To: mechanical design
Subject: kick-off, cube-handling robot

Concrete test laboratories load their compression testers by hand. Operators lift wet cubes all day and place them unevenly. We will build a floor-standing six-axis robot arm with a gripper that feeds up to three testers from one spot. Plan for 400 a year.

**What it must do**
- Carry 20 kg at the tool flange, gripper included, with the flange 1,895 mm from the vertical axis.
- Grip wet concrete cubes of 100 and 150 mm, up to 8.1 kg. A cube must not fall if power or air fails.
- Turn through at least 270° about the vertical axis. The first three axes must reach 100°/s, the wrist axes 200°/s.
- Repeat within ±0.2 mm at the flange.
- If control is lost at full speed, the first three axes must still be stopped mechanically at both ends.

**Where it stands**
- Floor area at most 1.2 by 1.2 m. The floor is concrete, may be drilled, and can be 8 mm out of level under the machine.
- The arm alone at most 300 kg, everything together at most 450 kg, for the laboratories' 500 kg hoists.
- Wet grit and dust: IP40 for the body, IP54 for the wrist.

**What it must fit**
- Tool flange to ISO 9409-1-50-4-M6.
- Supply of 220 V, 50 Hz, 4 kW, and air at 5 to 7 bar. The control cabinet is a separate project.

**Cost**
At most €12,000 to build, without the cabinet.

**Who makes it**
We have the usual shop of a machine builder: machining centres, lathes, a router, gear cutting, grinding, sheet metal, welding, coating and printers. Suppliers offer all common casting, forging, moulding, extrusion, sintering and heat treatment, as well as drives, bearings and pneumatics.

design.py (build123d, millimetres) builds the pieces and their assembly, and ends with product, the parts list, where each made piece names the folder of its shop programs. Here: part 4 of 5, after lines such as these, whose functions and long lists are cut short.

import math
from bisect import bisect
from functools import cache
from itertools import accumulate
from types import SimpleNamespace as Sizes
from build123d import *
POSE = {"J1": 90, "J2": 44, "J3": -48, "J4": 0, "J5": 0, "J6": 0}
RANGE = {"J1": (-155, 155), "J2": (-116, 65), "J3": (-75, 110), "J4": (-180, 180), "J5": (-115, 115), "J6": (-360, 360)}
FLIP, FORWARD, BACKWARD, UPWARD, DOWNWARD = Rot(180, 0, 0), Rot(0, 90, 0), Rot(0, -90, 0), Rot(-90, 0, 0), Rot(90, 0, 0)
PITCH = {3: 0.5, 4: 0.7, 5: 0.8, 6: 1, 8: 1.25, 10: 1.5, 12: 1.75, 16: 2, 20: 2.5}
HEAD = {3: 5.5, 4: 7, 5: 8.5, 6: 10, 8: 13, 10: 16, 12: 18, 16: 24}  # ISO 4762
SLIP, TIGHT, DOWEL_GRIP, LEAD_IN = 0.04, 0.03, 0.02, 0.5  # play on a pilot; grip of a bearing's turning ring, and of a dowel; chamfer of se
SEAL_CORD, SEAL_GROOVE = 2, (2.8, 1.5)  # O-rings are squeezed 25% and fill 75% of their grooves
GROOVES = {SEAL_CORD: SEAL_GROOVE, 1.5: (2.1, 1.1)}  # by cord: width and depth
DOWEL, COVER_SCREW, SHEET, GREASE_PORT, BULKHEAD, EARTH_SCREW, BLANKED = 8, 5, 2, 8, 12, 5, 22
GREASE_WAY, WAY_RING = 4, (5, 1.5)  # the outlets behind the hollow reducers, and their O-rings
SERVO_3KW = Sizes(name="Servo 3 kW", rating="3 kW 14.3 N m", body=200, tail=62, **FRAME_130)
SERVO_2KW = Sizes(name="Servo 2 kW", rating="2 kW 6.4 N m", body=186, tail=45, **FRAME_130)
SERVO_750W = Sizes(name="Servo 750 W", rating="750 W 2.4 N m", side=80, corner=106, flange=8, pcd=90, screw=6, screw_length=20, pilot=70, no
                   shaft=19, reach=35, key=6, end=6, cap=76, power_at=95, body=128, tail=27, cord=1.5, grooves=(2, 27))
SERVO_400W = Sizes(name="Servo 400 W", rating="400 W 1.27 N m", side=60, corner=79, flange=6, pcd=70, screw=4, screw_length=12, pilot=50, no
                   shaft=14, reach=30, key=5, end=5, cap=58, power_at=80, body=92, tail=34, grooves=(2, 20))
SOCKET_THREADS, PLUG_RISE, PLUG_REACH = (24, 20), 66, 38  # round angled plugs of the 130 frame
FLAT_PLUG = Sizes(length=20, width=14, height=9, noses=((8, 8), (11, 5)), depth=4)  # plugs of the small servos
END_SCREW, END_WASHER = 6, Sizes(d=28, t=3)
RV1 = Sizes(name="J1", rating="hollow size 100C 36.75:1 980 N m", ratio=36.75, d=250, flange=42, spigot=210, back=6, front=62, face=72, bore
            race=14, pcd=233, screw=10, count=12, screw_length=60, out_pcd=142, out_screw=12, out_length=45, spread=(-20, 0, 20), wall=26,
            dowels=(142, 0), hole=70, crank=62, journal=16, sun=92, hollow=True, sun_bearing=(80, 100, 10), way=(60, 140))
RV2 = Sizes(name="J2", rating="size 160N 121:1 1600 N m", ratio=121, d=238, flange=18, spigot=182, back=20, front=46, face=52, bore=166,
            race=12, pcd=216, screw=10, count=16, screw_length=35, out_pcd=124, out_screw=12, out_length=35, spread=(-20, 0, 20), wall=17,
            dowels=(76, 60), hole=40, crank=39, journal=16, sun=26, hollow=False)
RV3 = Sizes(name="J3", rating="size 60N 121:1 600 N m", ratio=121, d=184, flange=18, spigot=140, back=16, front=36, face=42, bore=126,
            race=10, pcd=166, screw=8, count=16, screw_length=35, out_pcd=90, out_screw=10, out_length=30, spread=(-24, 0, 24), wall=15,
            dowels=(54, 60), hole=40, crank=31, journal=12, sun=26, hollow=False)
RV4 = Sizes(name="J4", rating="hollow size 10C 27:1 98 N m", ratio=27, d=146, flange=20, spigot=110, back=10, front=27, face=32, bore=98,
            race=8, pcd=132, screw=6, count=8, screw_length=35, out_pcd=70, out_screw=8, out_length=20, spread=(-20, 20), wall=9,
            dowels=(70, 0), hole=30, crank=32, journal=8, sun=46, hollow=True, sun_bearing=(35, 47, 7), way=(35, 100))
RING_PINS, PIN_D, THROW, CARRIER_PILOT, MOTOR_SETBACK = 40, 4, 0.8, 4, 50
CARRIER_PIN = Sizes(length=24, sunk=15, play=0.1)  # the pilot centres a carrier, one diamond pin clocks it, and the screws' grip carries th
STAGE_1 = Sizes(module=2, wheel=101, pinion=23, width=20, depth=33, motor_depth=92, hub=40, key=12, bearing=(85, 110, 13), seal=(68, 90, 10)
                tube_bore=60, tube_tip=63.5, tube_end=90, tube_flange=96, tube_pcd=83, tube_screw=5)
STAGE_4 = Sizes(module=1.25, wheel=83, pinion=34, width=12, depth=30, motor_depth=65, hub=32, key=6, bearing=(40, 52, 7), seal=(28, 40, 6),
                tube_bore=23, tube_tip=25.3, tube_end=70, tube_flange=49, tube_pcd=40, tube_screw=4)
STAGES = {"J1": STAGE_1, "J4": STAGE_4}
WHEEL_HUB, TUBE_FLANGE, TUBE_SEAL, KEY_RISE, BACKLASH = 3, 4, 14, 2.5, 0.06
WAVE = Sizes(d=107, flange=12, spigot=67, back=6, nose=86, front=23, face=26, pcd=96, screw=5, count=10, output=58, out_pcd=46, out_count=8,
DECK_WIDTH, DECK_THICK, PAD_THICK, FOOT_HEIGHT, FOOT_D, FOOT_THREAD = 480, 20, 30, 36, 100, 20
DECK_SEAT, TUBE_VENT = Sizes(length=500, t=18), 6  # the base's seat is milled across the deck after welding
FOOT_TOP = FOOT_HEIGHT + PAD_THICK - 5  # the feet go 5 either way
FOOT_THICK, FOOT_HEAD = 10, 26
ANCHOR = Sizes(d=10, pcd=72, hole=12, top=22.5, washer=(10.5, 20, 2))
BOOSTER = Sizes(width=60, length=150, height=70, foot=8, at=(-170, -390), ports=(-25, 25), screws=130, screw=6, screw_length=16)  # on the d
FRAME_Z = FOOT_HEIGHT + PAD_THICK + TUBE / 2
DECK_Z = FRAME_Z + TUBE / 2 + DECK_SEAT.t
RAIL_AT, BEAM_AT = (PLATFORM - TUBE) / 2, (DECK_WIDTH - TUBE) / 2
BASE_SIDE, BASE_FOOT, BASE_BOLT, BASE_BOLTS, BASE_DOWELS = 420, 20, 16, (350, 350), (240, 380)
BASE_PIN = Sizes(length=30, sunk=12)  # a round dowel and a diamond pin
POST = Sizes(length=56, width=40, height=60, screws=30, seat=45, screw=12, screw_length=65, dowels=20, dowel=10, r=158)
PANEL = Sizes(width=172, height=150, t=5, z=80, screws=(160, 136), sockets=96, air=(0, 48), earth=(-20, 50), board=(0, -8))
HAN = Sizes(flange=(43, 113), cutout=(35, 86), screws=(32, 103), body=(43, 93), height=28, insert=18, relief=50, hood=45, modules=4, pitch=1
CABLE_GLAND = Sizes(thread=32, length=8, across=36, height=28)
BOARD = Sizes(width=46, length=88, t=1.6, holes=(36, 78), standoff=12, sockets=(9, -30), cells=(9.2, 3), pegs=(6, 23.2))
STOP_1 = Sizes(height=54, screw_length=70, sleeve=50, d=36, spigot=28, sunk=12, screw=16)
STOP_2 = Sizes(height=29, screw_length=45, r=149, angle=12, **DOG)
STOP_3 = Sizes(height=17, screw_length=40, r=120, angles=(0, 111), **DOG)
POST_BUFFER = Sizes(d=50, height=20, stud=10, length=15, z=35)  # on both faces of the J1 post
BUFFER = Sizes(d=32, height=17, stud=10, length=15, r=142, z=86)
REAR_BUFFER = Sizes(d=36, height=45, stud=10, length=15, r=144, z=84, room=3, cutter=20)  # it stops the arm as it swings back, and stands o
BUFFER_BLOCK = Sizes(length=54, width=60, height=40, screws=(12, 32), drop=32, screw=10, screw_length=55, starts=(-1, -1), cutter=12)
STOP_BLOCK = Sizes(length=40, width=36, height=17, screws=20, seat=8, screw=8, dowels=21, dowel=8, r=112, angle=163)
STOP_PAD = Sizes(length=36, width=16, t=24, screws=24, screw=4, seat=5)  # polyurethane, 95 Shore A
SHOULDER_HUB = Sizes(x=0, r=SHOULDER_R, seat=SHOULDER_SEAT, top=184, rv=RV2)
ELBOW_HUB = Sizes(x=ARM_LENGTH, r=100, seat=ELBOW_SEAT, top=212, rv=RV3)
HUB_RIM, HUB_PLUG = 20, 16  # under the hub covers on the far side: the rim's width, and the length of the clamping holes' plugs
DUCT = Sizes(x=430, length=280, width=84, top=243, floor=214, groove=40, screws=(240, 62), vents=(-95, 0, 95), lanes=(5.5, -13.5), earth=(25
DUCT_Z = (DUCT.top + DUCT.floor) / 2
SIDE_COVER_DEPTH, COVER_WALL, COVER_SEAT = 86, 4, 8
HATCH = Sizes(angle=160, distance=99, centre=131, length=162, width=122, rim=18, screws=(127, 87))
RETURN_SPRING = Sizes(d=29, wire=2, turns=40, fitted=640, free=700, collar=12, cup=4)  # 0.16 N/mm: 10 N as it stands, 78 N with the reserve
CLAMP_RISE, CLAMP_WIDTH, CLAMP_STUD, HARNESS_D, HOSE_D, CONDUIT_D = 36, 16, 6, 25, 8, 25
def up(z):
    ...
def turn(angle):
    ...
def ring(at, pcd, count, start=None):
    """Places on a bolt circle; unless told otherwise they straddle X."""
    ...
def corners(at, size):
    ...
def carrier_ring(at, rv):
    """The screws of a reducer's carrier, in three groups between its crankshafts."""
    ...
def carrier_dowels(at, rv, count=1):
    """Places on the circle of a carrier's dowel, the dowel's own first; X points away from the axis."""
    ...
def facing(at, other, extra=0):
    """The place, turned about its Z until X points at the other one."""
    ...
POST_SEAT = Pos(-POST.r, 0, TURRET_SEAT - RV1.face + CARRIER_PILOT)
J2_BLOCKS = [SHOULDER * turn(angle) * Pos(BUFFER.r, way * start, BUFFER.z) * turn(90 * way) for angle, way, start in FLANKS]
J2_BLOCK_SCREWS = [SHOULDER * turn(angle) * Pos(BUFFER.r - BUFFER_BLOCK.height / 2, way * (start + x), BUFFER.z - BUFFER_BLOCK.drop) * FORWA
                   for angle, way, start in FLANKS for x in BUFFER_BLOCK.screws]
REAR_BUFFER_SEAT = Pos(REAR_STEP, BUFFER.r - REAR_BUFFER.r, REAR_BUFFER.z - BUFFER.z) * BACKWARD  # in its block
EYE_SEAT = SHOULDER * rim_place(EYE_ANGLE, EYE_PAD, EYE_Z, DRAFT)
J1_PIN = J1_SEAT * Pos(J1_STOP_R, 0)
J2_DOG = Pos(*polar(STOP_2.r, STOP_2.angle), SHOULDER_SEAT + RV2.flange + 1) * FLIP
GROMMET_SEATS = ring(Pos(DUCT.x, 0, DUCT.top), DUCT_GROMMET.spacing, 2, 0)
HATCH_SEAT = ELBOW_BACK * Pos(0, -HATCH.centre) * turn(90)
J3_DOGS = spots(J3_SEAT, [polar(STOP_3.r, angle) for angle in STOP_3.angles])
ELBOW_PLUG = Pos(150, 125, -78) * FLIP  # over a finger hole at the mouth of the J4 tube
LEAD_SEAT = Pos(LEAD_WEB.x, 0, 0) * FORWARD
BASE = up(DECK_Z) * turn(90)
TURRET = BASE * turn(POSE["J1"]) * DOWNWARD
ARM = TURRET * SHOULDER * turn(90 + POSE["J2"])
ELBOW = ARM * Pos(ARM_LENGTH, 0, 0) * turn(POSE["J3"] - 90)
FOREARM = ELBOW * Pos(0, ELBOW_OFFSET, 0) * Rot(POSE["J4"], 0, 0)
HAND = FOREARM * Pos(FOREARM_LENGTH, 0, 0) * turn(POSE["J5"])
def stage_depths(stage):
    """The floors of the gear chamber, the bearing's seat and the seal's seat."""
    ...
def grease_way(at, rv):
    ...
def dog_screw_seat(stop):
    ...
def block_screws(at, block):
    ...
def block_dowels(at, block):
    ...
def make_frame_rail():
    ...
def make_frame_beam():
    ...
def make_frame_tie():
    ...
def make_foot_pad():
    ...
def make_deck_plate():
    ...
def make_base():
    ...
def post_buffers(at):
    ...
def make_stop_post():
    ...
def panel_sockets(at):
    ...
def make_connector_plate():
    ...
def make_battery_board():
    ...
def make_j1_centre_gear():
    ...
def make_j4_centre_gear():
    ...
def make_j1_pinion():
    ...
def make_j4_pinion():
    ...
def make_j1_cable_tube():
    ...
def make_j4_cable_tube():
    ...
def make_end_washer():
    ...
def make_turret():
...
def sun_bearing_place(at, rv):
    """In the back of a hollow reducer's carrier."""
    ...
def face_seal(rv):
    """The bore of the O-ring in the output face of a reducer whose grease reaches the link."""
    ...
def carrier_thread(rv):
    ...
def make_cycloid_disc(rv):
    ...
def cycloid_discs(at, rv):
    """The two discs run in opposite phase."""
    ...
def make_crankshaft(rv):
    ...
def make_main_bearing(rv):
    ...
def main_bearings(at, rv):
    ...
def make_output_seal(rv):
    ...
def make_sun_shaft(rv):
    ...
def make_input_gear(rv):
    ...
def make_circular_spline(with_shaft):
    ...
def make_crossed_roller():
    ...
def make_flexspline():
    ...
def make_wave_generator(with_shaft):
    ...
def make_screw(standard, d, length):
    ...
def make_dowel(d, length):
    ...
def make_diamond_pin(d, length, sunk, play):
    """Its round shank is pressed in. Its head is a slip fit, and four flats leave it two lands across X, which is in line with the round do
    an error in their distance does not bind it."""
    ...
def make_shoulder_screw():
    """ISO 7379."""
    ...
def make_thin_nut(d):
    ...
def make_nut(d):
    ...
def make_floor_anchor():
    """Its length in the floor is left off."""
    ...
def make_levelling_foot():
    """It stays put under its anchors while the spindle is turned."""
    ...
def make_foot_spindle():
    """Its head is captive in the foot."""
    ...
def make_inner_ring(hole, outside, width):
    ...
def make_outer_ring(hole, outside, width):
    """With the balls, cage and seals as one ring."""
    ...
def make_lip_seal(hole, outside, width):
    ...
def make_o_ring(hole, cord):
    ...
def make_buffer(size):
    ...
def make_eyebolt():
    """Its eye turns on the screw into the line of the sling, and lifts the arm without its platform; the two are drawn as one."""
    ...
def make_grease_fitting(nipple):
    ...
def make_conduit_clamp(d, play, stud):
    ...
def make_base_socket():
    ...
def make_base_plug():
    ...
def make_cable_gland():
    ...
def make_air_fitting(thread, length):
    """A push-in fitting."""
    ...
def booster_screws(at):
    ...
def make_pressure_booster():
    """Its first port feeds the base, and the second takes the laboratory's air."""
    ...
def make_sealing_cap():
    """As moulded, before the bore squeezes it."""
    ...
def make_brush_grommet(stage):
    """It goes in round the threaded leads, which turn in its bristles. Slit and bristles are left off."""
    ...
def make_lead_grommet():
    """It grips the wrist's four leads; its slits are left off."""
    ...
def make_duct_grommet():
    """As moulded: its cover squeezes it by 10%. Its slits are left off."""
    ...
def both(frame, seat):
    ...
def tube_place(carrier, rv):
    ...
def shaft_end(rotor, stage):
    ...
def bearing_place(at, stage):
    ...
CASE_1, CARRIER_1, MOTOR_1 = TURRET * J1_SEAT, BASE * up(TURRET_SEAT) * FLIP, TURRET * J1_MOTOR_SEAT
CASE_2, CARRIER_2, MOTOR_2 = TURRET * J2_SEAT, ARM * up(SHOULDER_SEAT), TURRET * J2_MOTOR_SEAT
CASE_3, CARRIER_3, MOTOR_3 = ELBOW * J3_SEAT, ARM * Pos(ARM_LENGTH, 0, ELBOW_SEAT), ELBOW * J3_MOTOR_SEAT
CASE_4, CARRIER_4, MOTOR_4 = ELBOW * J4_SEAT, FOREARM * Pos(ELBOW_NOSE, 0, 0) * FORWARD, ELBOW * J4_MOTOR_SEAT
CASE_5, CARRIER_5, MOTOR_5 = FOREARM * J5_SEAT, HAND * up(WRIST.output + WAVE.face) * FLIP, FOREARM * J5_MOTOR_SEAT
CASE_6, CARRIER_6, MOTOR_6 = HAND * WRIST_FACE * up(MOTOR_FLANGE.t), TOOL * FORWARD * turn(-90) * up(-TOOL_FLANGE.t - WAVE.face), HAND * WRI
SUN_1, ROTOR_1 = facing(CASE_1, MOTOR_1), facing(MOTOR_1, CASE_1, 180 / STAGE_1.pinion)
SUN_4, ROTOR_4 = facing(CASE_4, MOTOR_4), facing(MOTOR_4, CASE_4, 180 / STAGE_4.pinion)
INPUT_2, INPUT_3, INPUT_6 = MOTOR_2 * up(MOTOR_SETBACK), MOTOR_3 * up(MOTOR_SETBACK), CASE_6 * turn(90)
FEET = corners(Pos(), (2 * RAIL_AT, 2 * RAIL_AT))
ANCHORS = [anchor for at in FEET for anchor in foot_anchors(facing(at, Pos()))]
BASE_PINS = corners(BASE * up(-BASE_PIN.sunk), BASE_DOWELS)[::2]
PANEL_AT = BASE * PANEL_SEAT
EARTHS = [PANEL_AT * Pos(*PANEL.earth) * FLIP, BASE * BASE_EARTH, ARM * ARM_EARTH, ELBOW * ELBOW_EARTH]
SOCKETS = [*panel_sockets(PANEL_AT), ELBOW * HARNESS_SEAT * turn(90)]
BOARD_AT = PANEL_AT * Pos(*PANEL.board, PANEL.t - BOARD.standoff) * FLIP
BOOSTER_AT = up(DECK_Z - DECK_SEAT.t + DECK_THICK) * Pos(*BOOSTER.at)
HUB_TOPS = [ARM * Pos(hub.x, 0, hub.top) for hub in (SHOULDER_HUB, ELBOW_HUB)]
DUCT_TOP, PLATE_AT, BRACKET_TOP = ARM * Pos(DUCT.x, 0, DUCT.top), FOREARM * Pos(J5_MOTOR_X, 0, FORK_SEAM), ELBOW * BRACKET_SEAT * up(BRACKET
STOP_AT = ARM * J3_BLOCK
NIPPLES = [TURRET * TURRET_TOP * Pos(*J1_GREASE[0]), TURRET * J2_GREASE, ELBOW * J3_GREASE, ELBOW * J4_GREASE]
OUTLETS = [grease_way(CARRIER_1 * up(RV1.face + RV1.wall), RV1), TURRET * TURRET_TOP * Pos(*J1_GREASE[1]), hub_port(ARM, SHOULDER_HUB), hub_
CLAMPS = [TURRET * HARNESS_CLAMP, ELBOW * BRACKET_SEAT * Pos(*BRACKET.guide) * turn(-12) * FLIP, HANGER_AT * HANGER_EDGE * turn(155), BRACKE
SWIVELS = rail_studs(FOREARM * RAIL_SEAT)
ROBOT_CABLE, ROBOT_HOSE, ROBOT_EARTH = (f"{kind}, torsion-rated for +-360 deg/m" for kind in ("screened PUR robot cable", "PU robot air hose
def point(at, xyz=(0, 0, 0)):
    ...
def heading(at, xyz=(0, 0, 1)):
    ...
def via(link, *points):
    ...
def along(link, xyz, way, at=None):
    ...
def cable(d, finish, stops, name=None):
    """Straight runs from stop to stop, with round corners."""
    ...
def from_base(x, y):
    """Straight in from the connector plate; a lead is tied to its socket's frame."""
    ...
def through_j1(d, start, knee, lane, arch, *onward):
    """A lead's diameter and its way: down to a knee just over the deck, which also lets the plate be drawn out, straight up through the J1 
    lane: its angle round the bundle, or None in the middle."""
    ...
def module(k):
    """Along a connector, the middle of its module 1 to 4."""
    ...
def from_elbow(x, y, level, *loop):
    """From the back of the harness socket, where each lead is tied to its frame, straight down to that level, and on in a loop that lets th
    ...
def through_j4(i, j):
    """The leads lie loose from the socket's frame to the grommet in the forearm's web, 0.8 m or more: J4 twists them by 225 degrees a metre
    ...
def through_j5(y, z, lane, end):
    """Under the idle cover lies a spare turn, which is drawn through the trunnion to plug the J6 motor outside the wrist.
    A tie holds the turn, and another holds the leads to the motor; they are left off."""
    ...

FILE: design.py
# For each motor, the power and brake lead and then the encoder's: diameter, and the way up to its plug
LEADS = [
    (MOTOR_1, SERVO_2KW, [through_j1(10, from_base(54, PANEL.z + module(1)), (35, -70), 228, (-78, 550, 4), (-235, 466, 40)),
                          through_j1(7, from_base(42, PANEL.z + module(2)), (35, -35), 273, (-106, 548, -16), (-216, 558, 40))]),
    (MOTOR_2, SERVO_3KW, [through_j1(10, from_base(54, PANEL.z + module(4)), (10, -35), 353, (65, 549, -51), (65, 364, -51)),
                          through_j1(7, from_base(54, PANEL.z + module(3)), (45, -15), 308, (37, 538, -50), (37, 383, -50), (90, 383, -150))]),
    (MOTOR_3, SERVO_2KW, [(10, from_elbow(module(1), 8, -50, (105, 115, -50), (74, 117, 53), (21, 131, 28))),
                          (7, from_elbow(module(2), -5.5, 13, (-41, 156, 26), (-40, 96, 12), (36, 112, -12)))]),
    (MOTOR_4, SERVO_750W, [(6, from_elbow(module(1), -9, 39, (-11, 179, 23), (35, 211, 43), (72, 173, 45), (85, 128.5, 43))),
                           (5, from_elbow(module(2), -12.5, 50, (7, 76, 7), (56, 73, 20), (38.5, 130.5, 37)))]),
    (MOTOR_5, SERVO_400W, [(5, through_j4(1, 1) + via("forearm", (622, -16, 28), (632, 34.5, -12))),  # their bows let the motor be plugged outside the forearm
                           (5, through_j4(1, -1) + via("forearm", (618, -16, 4), (645, 33.5, -41)))]),
    (MOTOR_6, SERVO_400W, [(5, through_j4(-1, 1) + through_j5(-41, -77, 8, 10)),
                           (5, through_j4(-1, -1) + through_j5(-35, -89, -8, -19))]),
]
# Across J1 the harness has no sleeve, and its four cables twist singly. For each: diameter, way, and its angle in the sleeve
HARNESS_LEADS = [(*through_j1(10, from_base(-42, PANEL.z + module(1)), (-15, -55), None, (-77, 549, 26)), 335),
                 (*through_j1(9, from_base(-42, PANEL.z + module(2)), (-40, -55), 88, (-85, 551, 37)), 140),
                 (*through_j1(8, from_base(-54, PANEL.z + module(3)), (-45, -20), 42, (-93, 560, 41)), 65),
                 (*through_j1(8, from_base(-54, PANEL.z + module(4)), (0, -70), 179, (-74, 542, 14)), 215)]
J1_HOSE = through_j1(HOSE_D, from_base(0, PANEL.z + PANEL.air[1]), (-30, -65), 137, (-91, 542, 52))
J1_EARTH = through_j1(3, [("ground", point(EARTHS[1], (0, 7, z)), None) for z in (1, 130)], (-20, -35), 113, (-64, 525, 57))
INLET, OUTLET = point(PANEL_AT, (*PANEL.air, PANEL.t + 15)), point(BOOSTER_AT, (0, BOOSTER.ports[0], BOOSTER.height + 5))
BOOSTER_HOSE = [INLET, Vector(INLET.X, OUTLET.Y, INLET.Z), Vector(OUTLET.X, OUTLET.Y, INLET.Z), OUTLET]
PLUGS, MOTOR_CABLES = [], []
for seat, servo, leads in LEADS:
    mouth = (PLUG_REACH, 0, PLUG_RISE) if servo.side > 100 else (FLAT_PLUG.length / 2, 0, FLAT_PLUG.height / 2)
    for socket_at, (diameter, way) in zip(motor_sockets(seat, servo), leads):
        PLUGS.append(facing(socket_at, Pos(way[-1][1])))
        MOTOR_CABLES.append(cable(diameter, "black rubber", way + along(way[-1][0], mouth, (-1, 0, 0), PLUGS[-1]), ROBOT_CABLE))


def round_the_shoulder(out):
    """From the harness clamp, in a loop behind the shoulder; out sets a line beside the harness."""
    return (along("turret", (0, 0, CLAMP_RISE + out), (-1, 0, 0), CLAMPS[0]) + along("turret", (-4 - out, 414, 160), (0.1, -0.15, 1))
            + along("turret", (84, 392 - out, DUCT_Z + 10), (1, 0, 0.1)) + along("turret", (166 + out, 452 - out / 2, DUCT_Z + 12), (0.42, 1, 0)))


def up_the_arm(lane):
    return [stop for x in (-DUCT.length / 2 - 70, DUCT.length / 2 + 30) for stop in along("lower arm", (DUCT.x + x, lane, DUCT_Z), (1, 0, 0))]


def in_clamp(link, k, x, way, y=0, z=0):
    """On the axis of a conduit holder, or beside it."""
    return along(link, (x, y, CLAMP_RISE + z), (way, 0, 0), CLAMPS[k])


def in_swivel(k):
    return [stop for side in (-1, 1) for stop in along("forearm", (side * CLAMP_WIDTH / 2, 0, CLAMP_RISE), (1, 0, 0), SWIVELS[k])]


def conduit_reserve():
    """The loop behind the elbow, from the back of the slide ring round to the fixed clamp."""
    (_, start, leaves), (_, end, arrives) = in_clamp("elbow", 1, -CLAMP_WIDTH / 2, -1) + in_clamp("elbow", 3, -CLAMP_WIDTH / 2, 1)
    between = via("elbow", (10, 254, 66), (-100, 248, 66), (-190, 238, 72), (-250, 234, 100), (-273, 231, 160), (-246, 229, 220), (-184, 228, 242), (-70, 228, 184))
    return Edge.make_spline([start, *(p for _, p, _ in between), end], [leaves, arrives])


RESERVE = conduit_reserve()
COLLAR_AT = RESERVE.location_at(RETURN_SPRING.fitted / RESERVE.length)


# ================================================================ The list of pieces, their bodies and their places
RED, BLACK, MOTOR_BLACK = "#ad1030 paint", "#1b1c20 paint", "#202329 paint"
PIECES, BODIES, COPIES = {}, {}, {}


def made(material, finish, folder=None):
    return {"material": material, "finish": finish, "folder": folder}


def bought(name, finish="steel", grams=None, threads=(), **more):
    return {"bought": name, "finish": finish, **({"grams": round(grams)} if grams else {}), **({"threads": list(threads)} if threads else {}), **more}


def thread(d, at, length, male=False, pitch=None):
    return {"male": male, "d": d, "pitch": pitch or PITCH[d], "from": point(at), "to": point(at, (0, 0, -length))}


def unit_part(piece, name, finish, density, threads):
    return piece, bought(name, finish, piece.volume * density / 1000, threads)


def servo_part(m, part):
    name = f"AC servo motor 220 V {m.rating} with oil seal, 24 V brake, absolute encoder and thermal protector"
    sockets = [[thread(d, at * up(20), 16, True, 1.5)] if m.side > 100 else [] for d, at in zip(SOCKET_THREADS, motor_sockets(Pos(), m))]
    make, density, finish, threads = {"frame": (make_motor_frame, 2.1, MOTOR_BLACK, sockets[0]), "stator": (make_motor_stator, 7.6, "copper", ()),
                                      "rotor": (make_motor_rotor, 7.7, "steel", [thread(m.end, up(m.reach), 18)]), "brake": (make_motor_brake, 7, "blackened steel", ()),
                                      "encoder": (make_motor_encoder, 1.1, MOTOR_BLACK, sockets[1]), "bearing": (make_motor_bearing, 6, "chrome", ())}[part]
    return unit_part(make(m.name), name, finish, density, threads)


def reducer_part(rv, part):
    threads = [thread(rv.out_screw, at, carrier_thread(rv)) for at in carrier_ring(up(rv.face), rv)]
    if rv.hollow:
        threads += [thread(STAGES[rv.name].tube_screw, at, 10) for at in ring(up(rv.face), STAGES[rv.name].tube_pcd, 3)]
    make, finish = {"case": (make_reducer_case, "blackened steel" if rv in (RV3, RV4) else "steel"), "carrier": (make_reducer_carrier, "steel"),
                    "disc": (make_cycloid_disc, "steel"), "crank": (make_crankshaft, "steel"), "bearing": (make_main_bearing, "chrome"),
                    "seal": (make_output_seal, "black rubber"), "input": (make_sun_shaft if rv.hollow else make_input_gear, "steel"),
                    "inner ring": (lambda _: make_inner_ring(*rv.sun_bearing), "chrome"), "outer ring": (lambda _: make_outer_ring(*rv.sun_bearing), "chrome")}[part]
    if part == "seal":
        return make(rv), bought(f"cycloidal reducer {rv.rating}", finish, material="rubber NBR")
    return unit_part(make(rv), f"cycloidal reducer {rv.rating}", finish, 7.85, threads if part == "carrier" else ())


def wave_part(with_shaft, part):
    name = "strain wave reducer size 25 " + ("80:1 63 N m with input shaft" if with_shaft else "50:1 51 N m")
    threads = [thread(WAVE.screw, at, 10) for at in ring(up(WAVE.face), WAVE.out_pcd, WAVE.out_count)]
    piece, finish = {"spline": (make_circular_spline(with_shaft), "blackened steel"), "bearing": (make_crossed_roller(), "chrome"),
                     "cup": (make_flexspline(), "steel"), "cam": (make_wave_generator(with_shaft), "steel")}[part]
    return unit_part(piece, name, finish, 7.85, threads if part == "cup" else ())


def bearing_ring(make, number, sizes):
    return make(*sizes), bought("ball bearing {} {} x {} x {}".format(number, *sizes), "chrome", material="bearing steel 100Cr6")


def lip_seal(sizes):
    return make_lip_seal(*sizes), bought("radial shaft seal {} x {} x {}".format(*sizes), "black rubber", material="rubber NBR")


def o_ring(hole, cord=SEAL_CORD):
    return make_o_ring(hole, cord), bought(f"ORING {hole}x{cord}", "black rubber", material="rubber NBR")


def screw(d, length, standard="ISO4762", finish="blackened steel"):
    return make_screw(standard, d, length), bought(f"{standard} M{d}x{length}", finish)


def thin_nut(d):
    return make_thin_nut(d), bought(f"ISO4035 M{d}", "zinc steel")


def full_nut(d):
    return make_nut(d), bought(f"ISO4032 M{d}", "zinc steel")


def hard_washer(sizes):
    return make_ring(*sizes), bought("washer {} x {} x {}, hardened to 300 HV".format(*sizes), "blackened steel", material="steel C45")


def motor_screws(at, m):
    return ring(at * up(-m.flange) * FLIP, m.pcd, 4), *screw(m.screw, m.screw_length)


def case_screws(at, rv):
    return ring(at * up(rv.flange), rv.pcd, rv.count), *screw(rv.screw, rv.screw_length, finish="zinc steel" if rv is RV1 else "blackened steel")


def carrier_screws(at, rv):
    return carrier_ring(at * up(rv.face + rv.wall + (0 if rv.hollow else carrier_washer(rv)[2])), rv), *screw(rv.out_screw, rv.out_length)


def carrier_washer(rv):
    return rv.out_screw + 0.6, HEAD[rv.out_screw], round(0.15 * rv.out_screw, 1)


def carrier_washers(at, rv):
    """They bear the screws' whole preload, 60 kN on J2 and 42 kN on J3: at a friction of 0.15 the faces carry 5,000 and 2,500 N m.
    They are drawn pressed flat, and without the flange sealant that keeps the grease in."""
    name = "conical washer {} x {} x {}, hardened to 45 HRC".format(*carrier_washer(rv))
    return carrier_ring(at * up(rv.face + rv.wall), rv), make_ring(*carrier_washer(rv)), bought(name, "blackened steel", material="spring steel")


def dog_screws(seats, stop):
    return [at * up(dog_screw_seat(stop)) for at in seats], *screw(stop.screw, stop.screw_length)


def angled_plug(k, rating):
    d = SOCKET_THREADS[k]
    return make_angled_plug(d), bought(f"keyed angled round plug M{d}, {rating}", "#2a3038 paint", 130, [thread(d, up(20), 12, pitch=1.5)])


def wiper(sizes):
    return make_lip_seal(*sizes), bought("wiper ring {} x {} x {}".format(*sizes), "black rubber", material="rubber NBR")


def dowel(d, length):
    return make_dowel(d, length), bought(f"ISO2338 {d}x{length}")


def diamond_pin(d, length, sunk, play=SLIP):
    return make_diamond_pin(d, length, sunk, play), bought(f"diamond dowel pin {d} m6 x {length} with a head of {d - play:g}, hardened and ground", material="steel C45")


def carrier_pin(at, rv):
    return [place * FLIP for place in carrier_dowels(at * up(rv.face + CARRIER_PIN.sunk), rv)], *diamond_pin(DOWEL, **vars(CARRIER_PIN))


def block_pins(at, block):
    return block_dowels(at * up(-1.5 * block.dowel), block), *dowel(block.dowel, 3 * block.dowel)


def studded(piece, name, finish, d, length, grams, pitch=None):
    return piece, bought(name, finish, grams, [thread(d, Pos(), length, True, pitch)])


def stop_buffer(size, finish, grams):
    return studded(make_buffer(size), f"polyurethane stop buffer {size.d} x {size.height} on a steel core M{size.stud}", finish, size.stud, size.length, grams)


def conduit_holder(d, play, stud):
    name = f"split conduit {'slide ring' if play else 'clamp'} {d} on a steel stud M{CLAMP_STUD}"
    return studded(make_conduit_clamp(d, play, stud), name, "black plastic", CLAMP_STUD, stud, 35)


def fit(name, links, places, piece, entry):
    """Copies of a piece at those places. links: their body, or several bodies that share the places evenly."""
    links = [links] if isinstance(links, str) else links
    PIECES[name] = {**entry, "folder": entry["folder"] or name.lower().replace(" ", "_")} if "folder" in entry else entry
    for k, at in enumerate(places):
        COPIES[f"{name}-{k + 1}"] = at
        BODIES.setdefault(links[k * len(links) // len(places)], []).append(f"{name}-{k + 1}")
    return [at * piece for at in places]


def named(*names):
    """All copies of those pieces; (piece, first, last) gives some, and a copy's name itself."""
    out = []
    for name in names:
        out += [f"{name[0]}-{k}" for k in range(name[1], name[2] + 1)] if isinstance(name, tuple) else [c for c in COPIES if name in (c, c.rpartition("-")[0])]
    return out


def servo_copies(m, k=1):
    return named(*[f"{m.name} {part}-{k}" for part in ("frame", "stator", "rotor", "brake", "encoder")], (f"{m.name} bearing", 2 * k - 1, 2 * k))


def reducer_copies(joint):
    parts = ("reducer case", "reducer carrier", "cycloid disc", "crankshaft", "main bearing", "output seal", "sun shaft", "sun bearing inner ring", "sun bearing outer ring",
             "circular spline", "flexspline", "wave generator")
    return named(*[f"{joint} {part}" for part in parts])


def approach(at, travel):
    """travel: a length along the place's Z, or several moves in its axes."""
    if isinstance(travel, list):
        return {"path": [point(at, move) - point(at) for move in travel]}
    return {"from": heading(at), "travel": travel}


def put(*names, way=1, travel=70):
    """A step of assembly: the copies come down their own Z (way -1: up it), or down the Z of the place given."""
    copies = named(*names)
    return {"put": copies, **approach(way if isinstance(way, Location) else COPIES[copies[0]] * (Pos() if way > 0 else FLIP), travel)}


def group(name, way, travel, first, *steps):
    return [{"group": name, "steps": [{"put": named(*first)}, *steps]}, {"put": ["@" + name], **approach(way, travel)}]


def hinge(name, on, moves, at):
    limits = {"range": [end - POSE[name] for end in RANGE[name]]} if name in RANGE else {}
    return {"name": name, "type": "hinge", "on": on, "moves": moves, "at": point(at), "axis": heading(at), **limits}


def pose(seconds, jaws, *angles):
    return {"move": {**{axis: angle - POSE[axis] for axis, angle in zip(POSE, angles)}, "jaws": jaws}, "seconds": seconds}


if __name__ == "__main__":
    IRON, CAST_ALU, ALU, STEEL, C45, GEAR_STEEL = "ductile iron", "aluminium A356", "aluminium 6061-T6", "mild steel S235", "steel C45", "case-hardening steel 16MnCr5"
    TOUGH_STEEL = "alloy steel 42CrMo4"
    jaw_links, shoulder_links, wrist_links = ["right jaw", "left jaw"], ["turret", "elbow"], ["forearm", "wrist"]
    large_motors, small_motors, earthed = ["turret", "turret", "elbow"], ["elbow", *wrist_links], ["ground", "ground", "lower arm", "elbow"]
    FOOT, CONNECTOR = "levelling foot M20 with turning spindle and anchor lug", "heavy-duty connector 16B, modular, 500 V 40 A"
    RETURN_SET = "return set for conduit 25: split slide ring, split clamp collar and between them a compression spring of wire {wire}, {turns} turns, free length {free}".format(**vars(RETURN_SPRING))
    socket_entry, hood_entry = bought(CONNECTOR, "#2b2d31 paint", 260), bought(CONNECTOR, "#2b2d31 paint", 280, [thread(CABLE_GLAND.thread, up(HAN.hood), 12, pitch=1.5)])
    cover_screw = screw(COVER_SCREW, 10, "ISO7380")
    shoulder_screw = studded(make_shoulder_screw(), "shoulder screw ISO 7379 8 x 12 M6", "blackened steel", 6, 11, 12)
    blanking_plug = make_sealing_cap(), bought("rubber blanking plug for a 22 bore", "black rubber", material="rubber NBR")
    squeeze, thin_squeeze = (depth / 2 for _, depth in GROOVES.values())
    assembly = Compound(children=[
        *fit("Deck plate", "ground", [up(DECK_Z - DECK_SEAT.t)], make_deck_plate(), made(STEEL, BLACK)),  # Deck plate
        *fit("Frame rail", "ground", [turn(90 * k) * Pos(0, RAIL_AT, FRAME_Z) for k in range(4)], make_frame_rail(), made(STEEL, BLACK)),  # Frame rail
        *fit("Frame beam", "ground", [Pos(side * BEAM_AT, 0, FRAME_Z) * turn(90 * side) for side in (1, -1)], make_frame_beam(), made(STEEL, BLACK)),  # Frame beam
        *fit("Frame tie", "ground", ring(up(FRAME_Z), RAIL_AT + BEAM_AT, 2, 0), make_frame_tie(), made(STEEL, BLACK)),  # Frame tie
        *fit("Foot pad", "ground", both(up(FOOT_HEIGHT), FEET), make_foot_pad(), {**made(STEEL, BLACK), "threads": [thread(FOOT_THREAD, up(PAD_THICK), PAD_THICK)]}),  # Foot pad
        *fit("Levelling foot", "ground", [facing(at, Pos()) for at in FEET], make_levelling_foot(), bought(FOOT, "chrome", 820)),  # Levelling foot
        *fit("Foot spindle", "ground", FEET, make_foot_spindle(), bought(FOOT, "chrome", 160, [thread(FOOT_THREAD, up(FOOT_TOP), 40, True)])),  # Foot spindle
        *fit("Lock nut", "ground", both(up(FOOT_HEIGHT - FOOT_THREAD / 2), FEET), *thin_nut(FOOT_THREAD)),  # Lock nut
        *fit("Floor anchor", "ground", ANCHORS, make_floor_anchor(), bought("bonded stud anchor M10 x 110", "zinc steel", 14, [thread(ANCHOR.d, up(ANCHOR.top), ANCHOR.top, True)])),  # Floor anchor
        *fit("Anchor washer", "ground", [at * up(FOOT_THICK) for at in ANCHORS], make_ring(*ANCHOR.washer), bought("ISO7089 M10", "zinc steel")),  # Anchor washer
        *fit("Anchor nut", "ground", [at * up(FOOT_THICK + ANCHOR.washer[2]) for at in ANCHORS], *full_nut(ANCHOR.d)),  # Anchor nut
        *fit("Base", "ground", [BASE], make_base(), made(IRON, BLACK)),  # Base
        *fit("Base dowel", "ground", BASE_PINS[:1], *dowel(DOWEL, BASE_PIN.length)),  # Base dowel
        *fit("Base diamond pin", "ground", [facing(BASE_PINS[1], BASE_PINS[0])], *diamond_pin(DOWEL, **vars(BASE_PIN))),  # Base diamond pin
        *fit("Base washer", "ground", corners(BASE * up(BASE_FOOT), BASE_BOLTS), make_ring(17, 30, 3), bought("ISO7089 M16", "blackened steel")),  # Base washer
        *fit("Base bolt", "ground", corners(BASE * up(BASE_FOOT + 3), BASE_BOLTS), *screw(BASE_BOLT, 40)),  # Base bolt
        *fit("Stop post", "ground", [BASE * POST_SEAT], make_stop_post(), made(STEEL, BLACK)),  # Stop post
        *fit("Stop post dowel", "ground", *block_pins(BASE * POST_SEAT, POST)),  # Stop post dowel
        *fit("Stop post screw", "ground", block_screws(BASE * POST_SEAT * up(POST.seat), POST), *screw(POST.screw, POST.screw_length)),  # Stop post screw
        *fit("Post buffer", "ground", post_buffers(BASE * POST_SEAT), *stop_buffer(POST_BUFFER, "black plastic", 85)),  # Post buffer
        *fit("Connector plate", "ground", [PANEL_AT], make_connector_plate(), made(STEEL, BLACK)),  # Connector plate
        *fit("Connector plate screw", "ground", corners(PANEL_AT * up(PANEL.t), PANEL.screws), *screw(COVER_SCREW, 12, "ISO7380", "zinc steel")),  # Connector plate screw
        *fit("Base socket", "ground", SOCKETS[:2], make_base_socket(), socket_entry),  # Base socket
        *fit("Base plug", "ground", [at * up(HAN.height) for at in SOCKETS[:2]], make_base_plug(), hood_entry),  # Base plug
        *fit("Cable gland", ["ground", "ground", "elbow"], [at * up(HAN.height + HAN.hood) for at in SOCKETS], *studded(make_cable_gland(), "cable gland M32", "chrome", CABLE_GLAND.thread, CABLE_GLAND.length, 100, 1.5)),  # Cable gland
        *fit("Base socket screw", "ground", [at for socket in panel_sockets(PANEL_AT * up(4)) for at in corners(socket, HAN.screws)], *screw(4, 8)),  # Base socket screw
        *fit("Air inlet", "ground", [PANEL_AT * Pos(*PANEL.air, PANEL.t)], *studded(make_air_fitting(BULKHEAD, 18), "push-in bulkhead fitting M12 for 8 mm hose", "chrome", BULKHEAD, 18, 25)),  # Air inlet
        *fit("Air inlet nut", "ground", [PANEL_AT * Pos(*PANEL.air) * FLIP], *thin_nut(BULKHEAD)),  # Air inlet nut
        *fit("Earth lug", earthed, EARTHS, make_ring(5.3, 10, 1), bought("serrated ring terminal M5", "zinc steel", material="copper")),  # Earth lug
        *fit("Earth screw", earthed, [at * up(1) for at in EARTHS], *screw(EARTH_SCREW, 6, finish="zinc steel")),  # Earth screw
        *fit("Standoff", "ground", corners(BOARD_AT * up(-BOARD.standoff), BOARD.holes), make_ring(3, 4.2, BOARD.standoff), bought(f"STANDOFF M3x{BOARD.standoff}", "zinc steel")),  # Standoff
        *fit("Battery board", "ground", [BOARD_AT], make_battery_board(), made("FR4", "green plastic")),  # Battery board
        *fit("Board screw", "ground", corners(BOARD_AT * up(BOARD.t), BOARD.holes), *screw(3, 10)),  # Board screw
        *fit("Pressure booster", "ground", [BOOSTER_AT], make_pressure_booster(), bought("air pressure booster 1:2 with regulator set to 8 bar, gauge and silencer", "#2a2c30 paint", 1000)),  # Pressure booster
        *fit("Booster screw", "ground", booster_screws(BOOSTER_AT * up(BOOSTER.foot)), *screw(BOOSTER.screw, BOOSTER.screw_length)),  # Booster screw
        *fit("Turret", "turret", [TURRET], make_turret(), made(IRON, RED)),  # Turret
        *fit("Lower arm", "lower arm", [ARM], make_lower_arm(), made(IRON, RED)),  # Lower arm
        *fit("Elbow housing", "elbow", [ELBOW], make_elbow_housing(), made(CAST_ALU, RED)),  # Elbow housing
        *fit("Forearm", "forearm", [FOREARM], make_forearm(), made(CAST_ALU, RED)),  # Forearm
        *fit("Wrist body", "wrist", [HAND], make_wrist_body(), made(CAST_ALU, RED)),  # Wrist body
        *fit("Tool flange", "tool", [CARRIER_6 * up(WAVE.face - CARRIER_PILOT)], make_tool_flange(), made(C45, "steel")),  # Tool flange
        *fit("Servo 3 kW frame", "turret", [MOTOR_2], *servo_part(SERVO_3KW, "frame")),  # Servo 3 kW frame
        *fit("Servo 3 kW stator", "turret", [MOTOR_2], *servo_part(SERVO_3KW, "stator")),  # Servo 3 kW stator
        *fit("Servo 3 kW brake", "turret", [MOTOR_2], *servo_part(SERVO_3KW, "brake")),  # Servo 3 kW brake
        *fit("Servo 3 kW encoder", "turret", [MOTOR_2], *servo_part(SERVO_3KW, "encoder")),  # Servo 3 kW encoder
        *fit("Servo 3 kW bearing", "turret", motor_bearings(MOTOR_2, SERVO_3KW), *servo_part(SERVO_3KW, "bearing")),  # Servo 3 kW bearing
        *fit("Servo 3 kW rotor", "J2 rotor", [MOTOR_2], *servo_part(SERVO_3KW, "rotor")),  # Servo 3 kW rotor
        *fit("Servo 2 kW frame", shoulder_links, [MOTOR_1, MOTOR_3], *servo_part(SERVO_2KW, "frame")),  # Servo 2 kW frame
        *fit("Servo 2 kW stator", shoulder_links, [MOTOR_1, MOTOR_3], *servo_part(SERVO_2KW, "stator")),  # Servo 2 kW stator
        *fit("Servo 2 kW brake", shoulder_links, [MOTOR_1, MOTOR_3], *servo_part(SERVO_2KW, "brake")),  # Servo 2 kW brake
        *fit("Servo 2 kW encoder", shoulder_links, [MOTOR_1, MOTOR_3], *servo_part(SERVO_2KW, "encoder")),  # Servo 2 kW encoder
        *fit("Servo 2 kW bearing", shoulder_links, motor_bearings(MOTOR_1, SERVO_2KW) + motor_bearings(MOTOR_3, SERVO_2KW), *servo_part(SERVO_2KW, "bearing")),  # Servo 2 kW bearing
        *fit("Servo 2 kW rotor", ["J1 rotor", "J3 rotor"], [ROTOR_1, MOTOR_3], *servo_part(SERVO_2KW, "rotor")),  # Servo 2 kW rotor
        *fit("Servo 750 W frame", "elbow", [MOTOR_4], *servo_part(SERVO_750W, "frame")),  # Servo 750 W frame
        *fit("Servo 750 W stator", "elbow", [MOTOR_4], *servo_part(SERVO_750W, "stator")),  # Servo 750 W stator
        *fit("Servo 750 W brake", "elbow", [MOTOR_4], *servo_part(SERVO_750W, "brake")),  # Servo 750 W brake
        *fit("Servo 750 W encoder", "elbow", [MOTOR_4], *servo_part(SERVO_750W, "encoder")),  # Servo 750 W encoder
        *fit("Servo 750 W bearing", "elbow", motor_bearings(MOTOR_4, SERVO_750W), *servo_part(SERVO_750W, "bearing")),  # Servo 750 W bearing
        *fit("Servo 750 W rotor", "J4 rotor", [ROTOR_4], *servo_part(SERVO_750W, "rotor")),  # Servo 750 W rotor
        *fit("Servo 400 W frame", wrist_links, [MOTOR_5, MOTOR_6], *servo_part(SERVO_400W, "frame")),  # Servo 400 W frame
        *fit("Servo 400 W stator", wrist_links, [MOTOR_5, MOTOR_6], *servo_part(SERVO_400W, "stator")),  # Servo 400 W stator
        *fit("Servo 400 W brake", wrist_links, [MOTOR_5, MOTOR_6], *servo_part(SERVO_400W, "brake")),  # Servo 400 W brake
        *fit("Servo 400 W encoder", wrist_links, [MOTOR_5, MOTOR_6], *servo_part(SERVO_400W, "encoder")),  # Servo 400 W encoder
        *fit("Servo 400 W bearing", wrist_links, motor_bearings(MOTOR_5, SERVO_400W) + motor_bearings(MOTOR_6, SERVO_400W), *servo_part(SERVO_400W, "bearing")),  # Servo 400 W bearing
        *fit("Servo 400 W rotor", ["J5 rotor", "J6 rotor"], [MOTOR_5, MOTOR_6], *servo_part(SERVO_400W, "rotor")),  # Servo 400 W rotor
        *fit("Angled plug", large_motors, PLUGS[0:6:2], *angled_plug(0, "250 V 46 A")),  # Angled plug
        *fit("Angled encoder plug", large_motors, PLUGS[1:6:2], *angled_plug(1, "7 poles, for an encoder")),  # Angled encoder plug
        *fit("Flat plug", small_motors, PLUGS[6::2], make_flat_plug(0), bought("keyed flat servo plug, 250 V 15 A", "black plastic", 6)),  # Flat plug
        *fit("Flat encoder plug", small_motors, PLUGS[7::2], make_flat_plug(1), bought("keyed flat plug, 7 poles, for an encoder", "grey plastic", 6)),  # Flat encoder plug
        *fit("Motor O-ring", large_motors, [at * up(squeeze) for at in (MOTOR_1, MOTOR_2, MOTOR_3)], *o_ring(SERVO_2KW.pilot)),  # Motor O-ring
        *fit("J4 motor O-ring", "elbow", [MOTOR_4 * up(thin_squeeze)], *o_ring(SERVO_750W.pilot, SERVO_750W.cord)),  # J4 motor O-ring
        *fit("J1 motor screw", "turret", *motor_screws(MOTOR_1, SERVO_2KW)),  # J1 motor screw
        *fit("J2 motor screw", "turret", *motor_screws(MOTOR_2, SERVO_3KW)),  # J2 motor screw

        *fit("J3 motor screw", "elbow", *motor_screws(MOTOR_3, SERVO_2KW)),  # J3 motor screw
        *fit("J4 motor screw", "elbow", *motor_screws(MOTOR_4, SERVO_750W)),  # J4 motor screw
        *fit("J5 motor screw", "forearm", *motor_screws(MOTOR_5, SERVO_400W)),  # J5 motor screw
        *fit("J6 motor screw", "wrist", *motor_screws(MOTOR_6, SERVO_400W)),  # J6 motor screw
        *fit("J1 reducer case", "turret", [CASE_1], *reducer_part(RV1, "case")),  # J1 reducer case
        *fit("J1 main bearing", "turret", main_bearings(CASE_1, RV1), *reducer_part(RV1, "bearing")),  # J1 main bearing
        *fit("J1 output seal", "turret", [CASE_1 * up(RV1.front) * FLIP], *reducer_part(RV1, "seal")),  # J1 output seal
        *fit("J1 reducer carrier", "ground", [CARRIER_1], *reducer_part(RV1, "carrier")),  # J1 reducer carrier
        *fit("J1 cycloid disc", "ground", cycloid_discs(CARRIER_1, RV1), *reducer_part(RV1, "disc")),  # J1 cycloid disc
        *fit("J1 crankshaft", "ground", cranks(CARRIER_1, RV1), *reducer_part(RV1, "crank")),  # J1 crankshaft
        *fit("J1 sun shaft", "J1 sun", [SUN_1], *reducer_part(RV1, "input")),  # J1 sun shaft
        *fit("J1 sun bearing inner ring", "J1 sun", [sun_bearing_place(CARRIER_1, RV1)], *reducer_part(RV1, "inner ring")),  # J1 sun bearing inner ring
        *fit("J1 sun bearing outer ring", "ground", [sun_bearing_place(CARRIER_1, RV1)], *reducer_part(RV1, "outer ring")),  # J1 sun bearing outer ring
        *fit("J1 outlet O-ring", "ground", [grease_way(CARRIER_1 * up(RV1.face + thin_squeeze), RV1)], *o_ring(*WAY_RING)),  # J1 outlet O-ring
        *fit("J1 case O-ring", "turret", [CASE_1 * up(squeeze)], *o_ring(RV1.spigot + 4)),  # J1 case O-ring
        *fit("J1 case screw", "turret", *case_screws(CASE_1, RV1)),  # J1 case screw
        *fit("J1 carrier screw", "ground", *carrier_screws(CARRIER_1, RV1)),  # J1 carrier screw
        *fit("J1 diamond pin", "ground", *carrier_pin(CARRIER_1, RV1)),  # J1 diamond pin
        *fit("J2 reducer case", "turret", [CASE_2], *reducer_part(RV2, "case")),  # J2 reducer case
        *fit("J2 main bearing", "turret", main_bearings(CASE_2, RV2), *reducer_part(RV2, "bearing")),  # J2 main bearing
        *fit("J2 output seal", "turret", [CASE_2 * up(RV2.front) * FLIP], *reducer_part(RV2, "seal")),  # J2 output seal
        *fit("J2 reducer carrier", "lower arm", [CARRIER_2], *reducer_part(RV2, "carrier")),  # J2 reducer carrier
        *fit("J2 cycloid disc", "lower arm", cycloid_discs(CARRIER_2, RV2), *reducer_part(RV2, "disc")),  # J2 cycloid disc
        *fit("J2 crankshaft", "lower arm", cranks(CARRIER_2, RV2), *reducer_part(RV2, "crank")),  # J2 crankshaft
        *fit("J2 input gear", "J2 rotor", [INPUT_2], *reducer_part(RV2, "input")),  # J2 input gear
        *fit("J2 case O-ring", "turret", [CASE_2 * up(squeeze)], *o_ring(RV2.spigot + 4)),  # J2 case O-ring
        *fit("J2 case screw", "turret", *case_screws(CASE_2, RV2)),  # J2 case screw
        *fit("J2 carrier screw", "lower arm", *carrier_screws(CARRIER_2, RV2)),  # J2 carrier screw
        *fit("J2 carrier washer", "lower arm", *carrier_washers(CARRIER_2, RV2)),  # J2 carrier washer
        *fit("J2 carrier O-ring", "lower arm", [CARRIER_2 * up(RV2.face - squeeze)], *o_ring(face_seal(RV2))),  # J2 carrier O-ring
        *fit("J2 diamond pin", "lower arm", *carrier_pin(CARRIER_2, RV2)),  # J2 diamond pin
        *fit("J3 reducer case", "elbow", [CASE_3], *reducer_part(RV3, "case")),  # J3 reducer case
        *fit("J3 main bearing", "elbow", main_bearings(CASE_3, RV3), *reducer_part(RV3, "bearing")),  # J3 main bearing
        *fit("J3 output seal", "elbow", [CASE_3 * up(RV3.front) * FLIP], *reducer_part(RV3, "seal")),  # J3 output seal
        *fit("J3 reducer carrier", "lower arm", [CARRIER_3], *reducer_part(RV3, "carrier")),  # J3 reducer carrier
        *fit("J3 cycloid disc", "lower arm", cycloid_discs(CARRIER_3, RV3), *reducer_part(RV3, "disc")),  # J3 cycloid disc
        *fit("J3 crankshaft", "lower arm", cranks(CARRIER_3, RV3), *reducer_part(RV3, "crank")),  # J3 crankshaft
        *fit("J3 input gear", "J3 rotor", [INPUT_3], *reducer_part(RV3, "input")),  # J3 input gear
        *fit("J3 case O-ring", "elbow", [CASE_3 * up(squeeze)], *o_ring(RV3.spigot + 4)),  # J3 case O-ring
        *fit("J3 case screw", "elbow", *case_screws(CASE_3, RV3)),  # J3 case screw
        *fit("J3 carrier screw", "lower arm", *carrier_screws(CARRIER_3, RV3)),  # J3 carrier screw
        *fit("J3 carrier washer", "lower arm", *carrier_washers(CARRIER_3, RV3)),  # J3 carrier washer
        *fit("J3 carrier O-ring", "lower arm", [CARRIER_3 * up(RV3.face - squeeze)], *o_ring(face_seal(RV3))),  # J3 carrier O-ring
        *fit("J3 diamond pin", "lower arm", *carrier_pin(CARRIER_3, RV3)),  # J3 diamond pin
        *fit("J4 reducer case", "elbow", [CASE_4], *reducer_part(RV4, "case")),  # J4 reducer case
        *fit("J4 main bearing", "elbow", main_bearings(CASE_4, RV4), *reducer_part(RV4, "bearing")),  # J4 main bearing
        *fit("J4 output seal", "elbow", [CASE_4 * up(RV4.front) * FLIP], *reducer_part(RV4, "seal")),  # J4 output seal
        *fit("J4 reducer carrier", "forearm", [CARRIER_4], *reducer_part(RV4, "carrier")),  # J4 reducer carrier
        *fit("J4 cycloid disc", "forearm", cycloid_discs(CARRIER_4, RV4), *reducer_part(RV4, "disc")),  # J4 cycloid disc
        *fit("J4 crankshaft", "forearm", cranks(CARRIER_4, RV4), *reducer_part(RV4, "crank")),  # J4 crankshaft
        *fit("J4 sun shaft", "J4 sun", [SUN_4], *reducer_part(RV4, "input")),  # J4 sun shaft
        *fit("J4 sun bearing inner ring", "J4 sun", [sun_bearing_place(CARRIER_4, RV4)], *reducer_part(RV4, "inner ring")),  # J4 sun bearing inner ring
        *fit("J4 sun bearing outer ring", "forearm", [sun_bearing_place(CARRIER_4, RV4)], *reducer_part(RV4, "outer ring")),  # J4 sun bearing outer ring
        *fit("J4 outlet O-ring", "forearm", [grease_way(CARRIER_4 * up(RV4.face + thin_squeeze), RV4)], *o_ring(*WAY_RING)),  # J4 outlet O-ring
        *fit("J4 case O-ring", "elbow", [CASE_4 * up(squeeze)], *o_ring(RV4.spigot + 4)),  # J4 case O-ring
        *fit("J4 case screw", "elbow", *case_screws(CASE_4, RV4)),  # J4 case screw
        *fit("J4 carrier screw", "forearm", *carrier_screws(CARRIER_4, RV4)),  # J4 carrier screw
        *fit("J4 diamond pin", "forearm", *carrier_pin(CARRIER_4, RV4)),  # J4 diamond pin
        *fit("J1 centre gear", "J1 sun", [SUN_1 * up(-stage_depths(STAGE_1)[0])], make_j1_centre_gear(), made(GEAR_STEEL, "steel")),  # J1 centre gear
        *fit("J1 pinion", "J1 rotor", [ROTOR_1 * up(SERVO_2KW.nose + 1)], make_j1_pinion(), made(GEAR_STEEL, "steel")),  # J1 pinion
        *fit("J1 bearing inner ring", "J1 sun", [bearing_place(CASE_1, STAGE_1)], *bearing_ring(make_inner_ring, 6817, STAGE_1.bearing)),  # J1 bearing inner ring
        *fit("J1 bearing outer ring", "turret", [bearing_place(CASE_1, STAGE_1)], *bearing_ring(make_outer_ring, 6817, STAGE_1.bearing)),  # J1 bearing outer ring
        *fit("J1 lip seal", "turret", [CASE_1 * up(-stage_depths(STAGE_1)[2])], *lip_seal(STAGE_1.seal)),  # J1 lip seal
        *fit("J1 cable tube", "ground", [tube_place(CARRIER_1, RV1)], make_j1_cable_tube(), made(C45, "blackened steel")),  # J1 cable tube
        *fit("J1 tube O-ring", "ground", [tube_place(CARRIER_1, RV1) * up(TUBE_SEAL)], *o_ring(RV1.hole - SEAL_CORD - SEAL_GROOVE[1])),  # J1 tube O-ring
        *fit("J1 tube screw", "ground", ring(tube_place(CARRIER_1, RV1) * FLIP, STAGE_1.tube_pcd, 3), *screw(STAGE_1.tube_screw, 12)),  # J1 tube screw
        *fit("J1 grommet", "ground", [CARRIER_1 * FLIP * up(STAGE_1.tube_end)], make_brush_grommet(STAGE_1), bought("split brush grommet 60", "black rubber", material="TPE")),  # J1 grommet
        *fit("J4 centre gear", "J4 sun", [SUN_4 * up(-stage_depths(STAGE_4)[0])], make_j4_centre_gear(), made(GEAR_STEEL, "steel")),  # J4 centre gear
        *fit("J4 pinion", "J4 rotor", [ROTOR_4 * up(SERVO_750W.nose + 1)], make_j4_pinion(), made(GEAR_STEEL, "steel")),  # J4 pinion
        *fit("J4 bearing inner ring", "J4 sun", [bearing_place(CASE_4, STAGE_4)], *bearing_ring(make_inner_ring, 6808, STAGE_4.bearing)),  # J4 bearing inner ring
        *fit("J4 bearing outer ring", "elbow", [bearing_place(CASE_4, STAGE_4)], *bearing_ring(make_outer_ring, 6808, STAGE_4.bearing)),  # J4 bearing outer ring
        *fit("J4 lip seal", "elbow", [CASE_4 * up(-stage_depths(STAGE_4)[2])], *lip_seal(STAGE_4.seal)),  # J4 lip seal
        *fit("J4 cable tube", "forearm", [tube_place(CARRIER_4, RV4)], make_j4_cable_tube(), made(C45, "blackened steel")),  # J4 cable tube
        *fit("J4 tube O-ring", "forearm", [tube_place(CARRIER_4, RV4) * up(TUBE_SEAL)], *o_ring(RV4.hole - SEAL_CORD - SEAL_GROOVE[1])),  # J4 tube O-ring
        *fit("J4 tube screw", "forearm", ring(tube_place(CARRIER_4, RV4) * FLIP, STAGE_4.tube_pcd, 3), *screw(STAGE_4.tube_screw, 12)),  # J4 tube screw
        *fit("J4 grommet", "forearm", [CARRIER_4 * FLIP * up(STAGE_4.tube_end), tube_place(CARRIER_4, RV4) * FLIP], make_brush_grommet(STAGE_4), bought("split brush grommet 23", "black rubber", material="TPE")),  # J4 grommet
        *fit("Lead grommet", "forearm", [FOREARM * LEAD_SEAT], make_lead_grommet(), bought("split cable grommet 44 for four leads of 5", "black rubber", material="rubber NBR")),  # Lead grommet
        *fit("End washer", ["J1 rotor", "J4 rotor"], [shaft_end(ROTOR_1, STAGE_1), shaft_end(ROTOR_4, STAGE_4)], make_end_washer(), made(STEEL, "blackened steel")),  # End washer
        *fit("Pinion screw", ["J1 rotor", "J4 rotor"], [COPIES[name] * up(END_WASHER.t) for name in named("End washer")], *screw(END_SCREW, 20)),  # Pinion screw
        *fit("J2 input screw", "J2 rotor", [INPUT_2 * up(RV2.face - 10)], *screw(END_SCREW, 50)),  # J2 input screw
        *fit("J3 input screw", "J3 rotor", [INPUT_3 * up(RV3.face - 10)], *screw(END_SCREW, 40)),  # J3 input screw
        *fit("Grease nipple", shoulder_links, NIPPLES, *studded(make_grease_fitting(True), "grease nipple M8 taper", "brass", GREASE_PORT, GREASE_PORT, 7)),  # Grease nipple
        *fit("Grease plug", ["ground", "turret", "lower arm", "lower arm", "forearm"], OUTLETS, *studded(make_grease_fitting(False), "screw plug M8 taper", "blackened steel", GREASE_PORT, GREASE_PORT, 6)),  # Grease plug
        *fit("Eyebolt", "turret", [TURRET * EYE_SEAT * turn(50)], *studded(make_eyebolt(), "swivelling eyebolt M12 for 750 kg in any direction", "zinc steel", 12, 20, 200)),  # Eyebolt
        *fit("Stop pin", "turret", [TURRET * J1_PIN * up(-STOP_1.sunk)], make_stop_pin(), made(TOUGH_STEEL, "blackened steel")),  # Stop pin
        *fit("Stop pin screw", "turret", *dog_screws([TURRET * J1_PIN], STOP_1)),  # Stop pin screw
        *fit("J1 buffer", "turret", [TURRET * J1_PIN], make_ring(STOP_1.d - 1, STOP_1.sleeve, STOP_1.height), bought("polyurethane sleeve 35 x 50 x 54", "#c3cc62 plastic", material="TPE")),  # J1 buffer
        *fit("Buffer block", "turret", [TURRET * J2_BLOCKS[0]], make_buffer_block(), made(STEEL, RED)),  # Buffer block
        *fit("Rear buffer block", "turret", [TURRET * J2_BLOCKS[1]], make_rear_buffer_block(), made(STEEL, RED)),  # Rear buffer block
        *fit("J2 block screw", "turret", [TURRET * at * up(BUFFER_BLOCK.height) for at in J2_BLOCK_SCREWS], *screw(BUFFER_BLOCK.screw, BUFFER_BLOCK.screw_length)),  # J2 block screw
        *fit("Buffer", "turret", [TURRET * J2_BLOCKS[0] * BACKWARD], *stop_buffer(BUFFER, "#c3cc3c plastic", 45)),  # Buffer
        *fit("Rear buffer", "turret", [TURRET * J2_BLOCKS[1] * REAR_BUFFER_SEAT], *stop_buffer(REAR_BUFFER, "#c3cc3c plastic", 85)),  # Rear buffer
        *fit("Stop dog", "lower arm", [ARM * J2_DOG * up(-STOP_2.sunk)], make_stop_dog(), made(TOUGH_STEEL, "blackened steel")),  # Stop dog
        *fit("Stop dog screw", "lower arm", *dog_screws([ARM * J2_DOG], STOP_2)),  # Stop dog screw
        *fit("Stop block", "lower arm", [STOP_AT], make_stop_block(), made(STEEL, "blackened steel")),  # Stop block
        *fit("Stop block dowel", "lower arm", *block_pins(STOP_AT, STOP_BLOCK)),  # Stop block dowel
        *fit("J3 block screw", "lower arm", block_screws(STOP_AT * up(STOP_BLOCK.seat), STOP_BLOCK), *screw(STOP_BLOCK.screw, 20)),  # J3 block screw
        *fit("Stop pad", "lower arm", stop_pads(STOP_AT), make_stop_pad(), made("TPU", "black rubber")),  # Stop pad
        *fit("Stop pad screw", "lower arm", pad_screws(stop_pads(STOP_AT), STOP_PAD.seat), *screw(STOP_PAD.screw, 12)),  # Stop pad screw
        *fit("J3 stop dog", "elbow", [ELBOW * at * up(-STOP_3.sunk) for at in J3_DOGS], make_j3_stop_dog(), made(C45, "blackened steel")),  # J3 stop dog
        *fit("J3 dog screw", "elbow", *dog_screws(both(ELBOW, J3_DOGS), STOP_3)),  # J3 dog screw
        *fit("Hub plug", "lower arm", [at * FLIP for hub in (SHOULDER_HUB, ELBOW_HUB) for at in clamping_holes(ARM, hub)[1:]], *dowel(DOWEL, HUB_PLUG)),  # Hub plug
        *fit("Shoulder hub cover", "lower arm", HUB_TOPS[:1], make_shoulder_hub_cover(), made("aluminium 5052-H32", BLACK)),  # Shoulder hub cover
        *fit("Elbow hub cover", "lower arm", HUB_TOPS[1:], make_elbow_hub_cover(), made("aluminium 5052-H32", BLACK)),  # Elbow hub cover
        *fit("Cable cover", "lower arm", [DUCT_TOP], make_cable_cover(), made("aluminium 5052-H32", BLACK)),  # Cable cover
        *fit("Duct grommet", "lower arm", both(ARM, GROMMET_SEATS), make_duct_grommet(), bought("split cable grommet for 25 and 8", "black rubber", material="rubber NBR")),  # Duct grommet
        *fit("Arm cover screw", "lower arm", hub_screws(HUB_TOPS[0] * up(SHEET), SHOULDER_HUB) + hub_screws(HUB_TOPS[1] * up(SHEET), ELBOW_HUB) + duct_screws(DUCT_TOP * up(SHEET)), *cover_screw),  # Arm cover screw
        *fit("Elbow cover", "elbow", [ELBOW * SEAM], make_elbow_cover(), made(CAST_ALU, BLACK)),  # Elbow cover
        *fit("Elbow cover screw", "elbow", side_cover_screws(ELBOW * SEAM * up(-COVER_SEAT)), *screw(COVER_SCREW, 16)),  # Elbow cover screw
        *fit("Rear hatch", "elbow", [ELBOW * HATCH_SEAT], make_rear_hatch(), made("aluminium 5052-H32", BLACK)),  # Rear hatch
        *fit("Hatch screw", "elbow", corners(ELBOW * HATCH_SEAT * up(SHEET), HATCH.screws), *cover_screw),  # Hatch screw
        *fit("Elbow plug", "elbow", [ELBOW * ELBOW_PLUG], *blanking_plug),  # Elbow plug
        *fit("Harness socket", "elbow", SOCKETS[2:], make_base_socket(), socket_entry),  # Harness socket
        *fit("Harness plug", "elbow", [SOCKETS[2] * up(HAN.height)], make_base_plug(), hood_entry),  # Harness plug
        *fit("Harness socket screw", "elbow", corners(SOCKETS[2] * up(4), HAN.screws), *screw(4, 12)),  # Harness socket screw
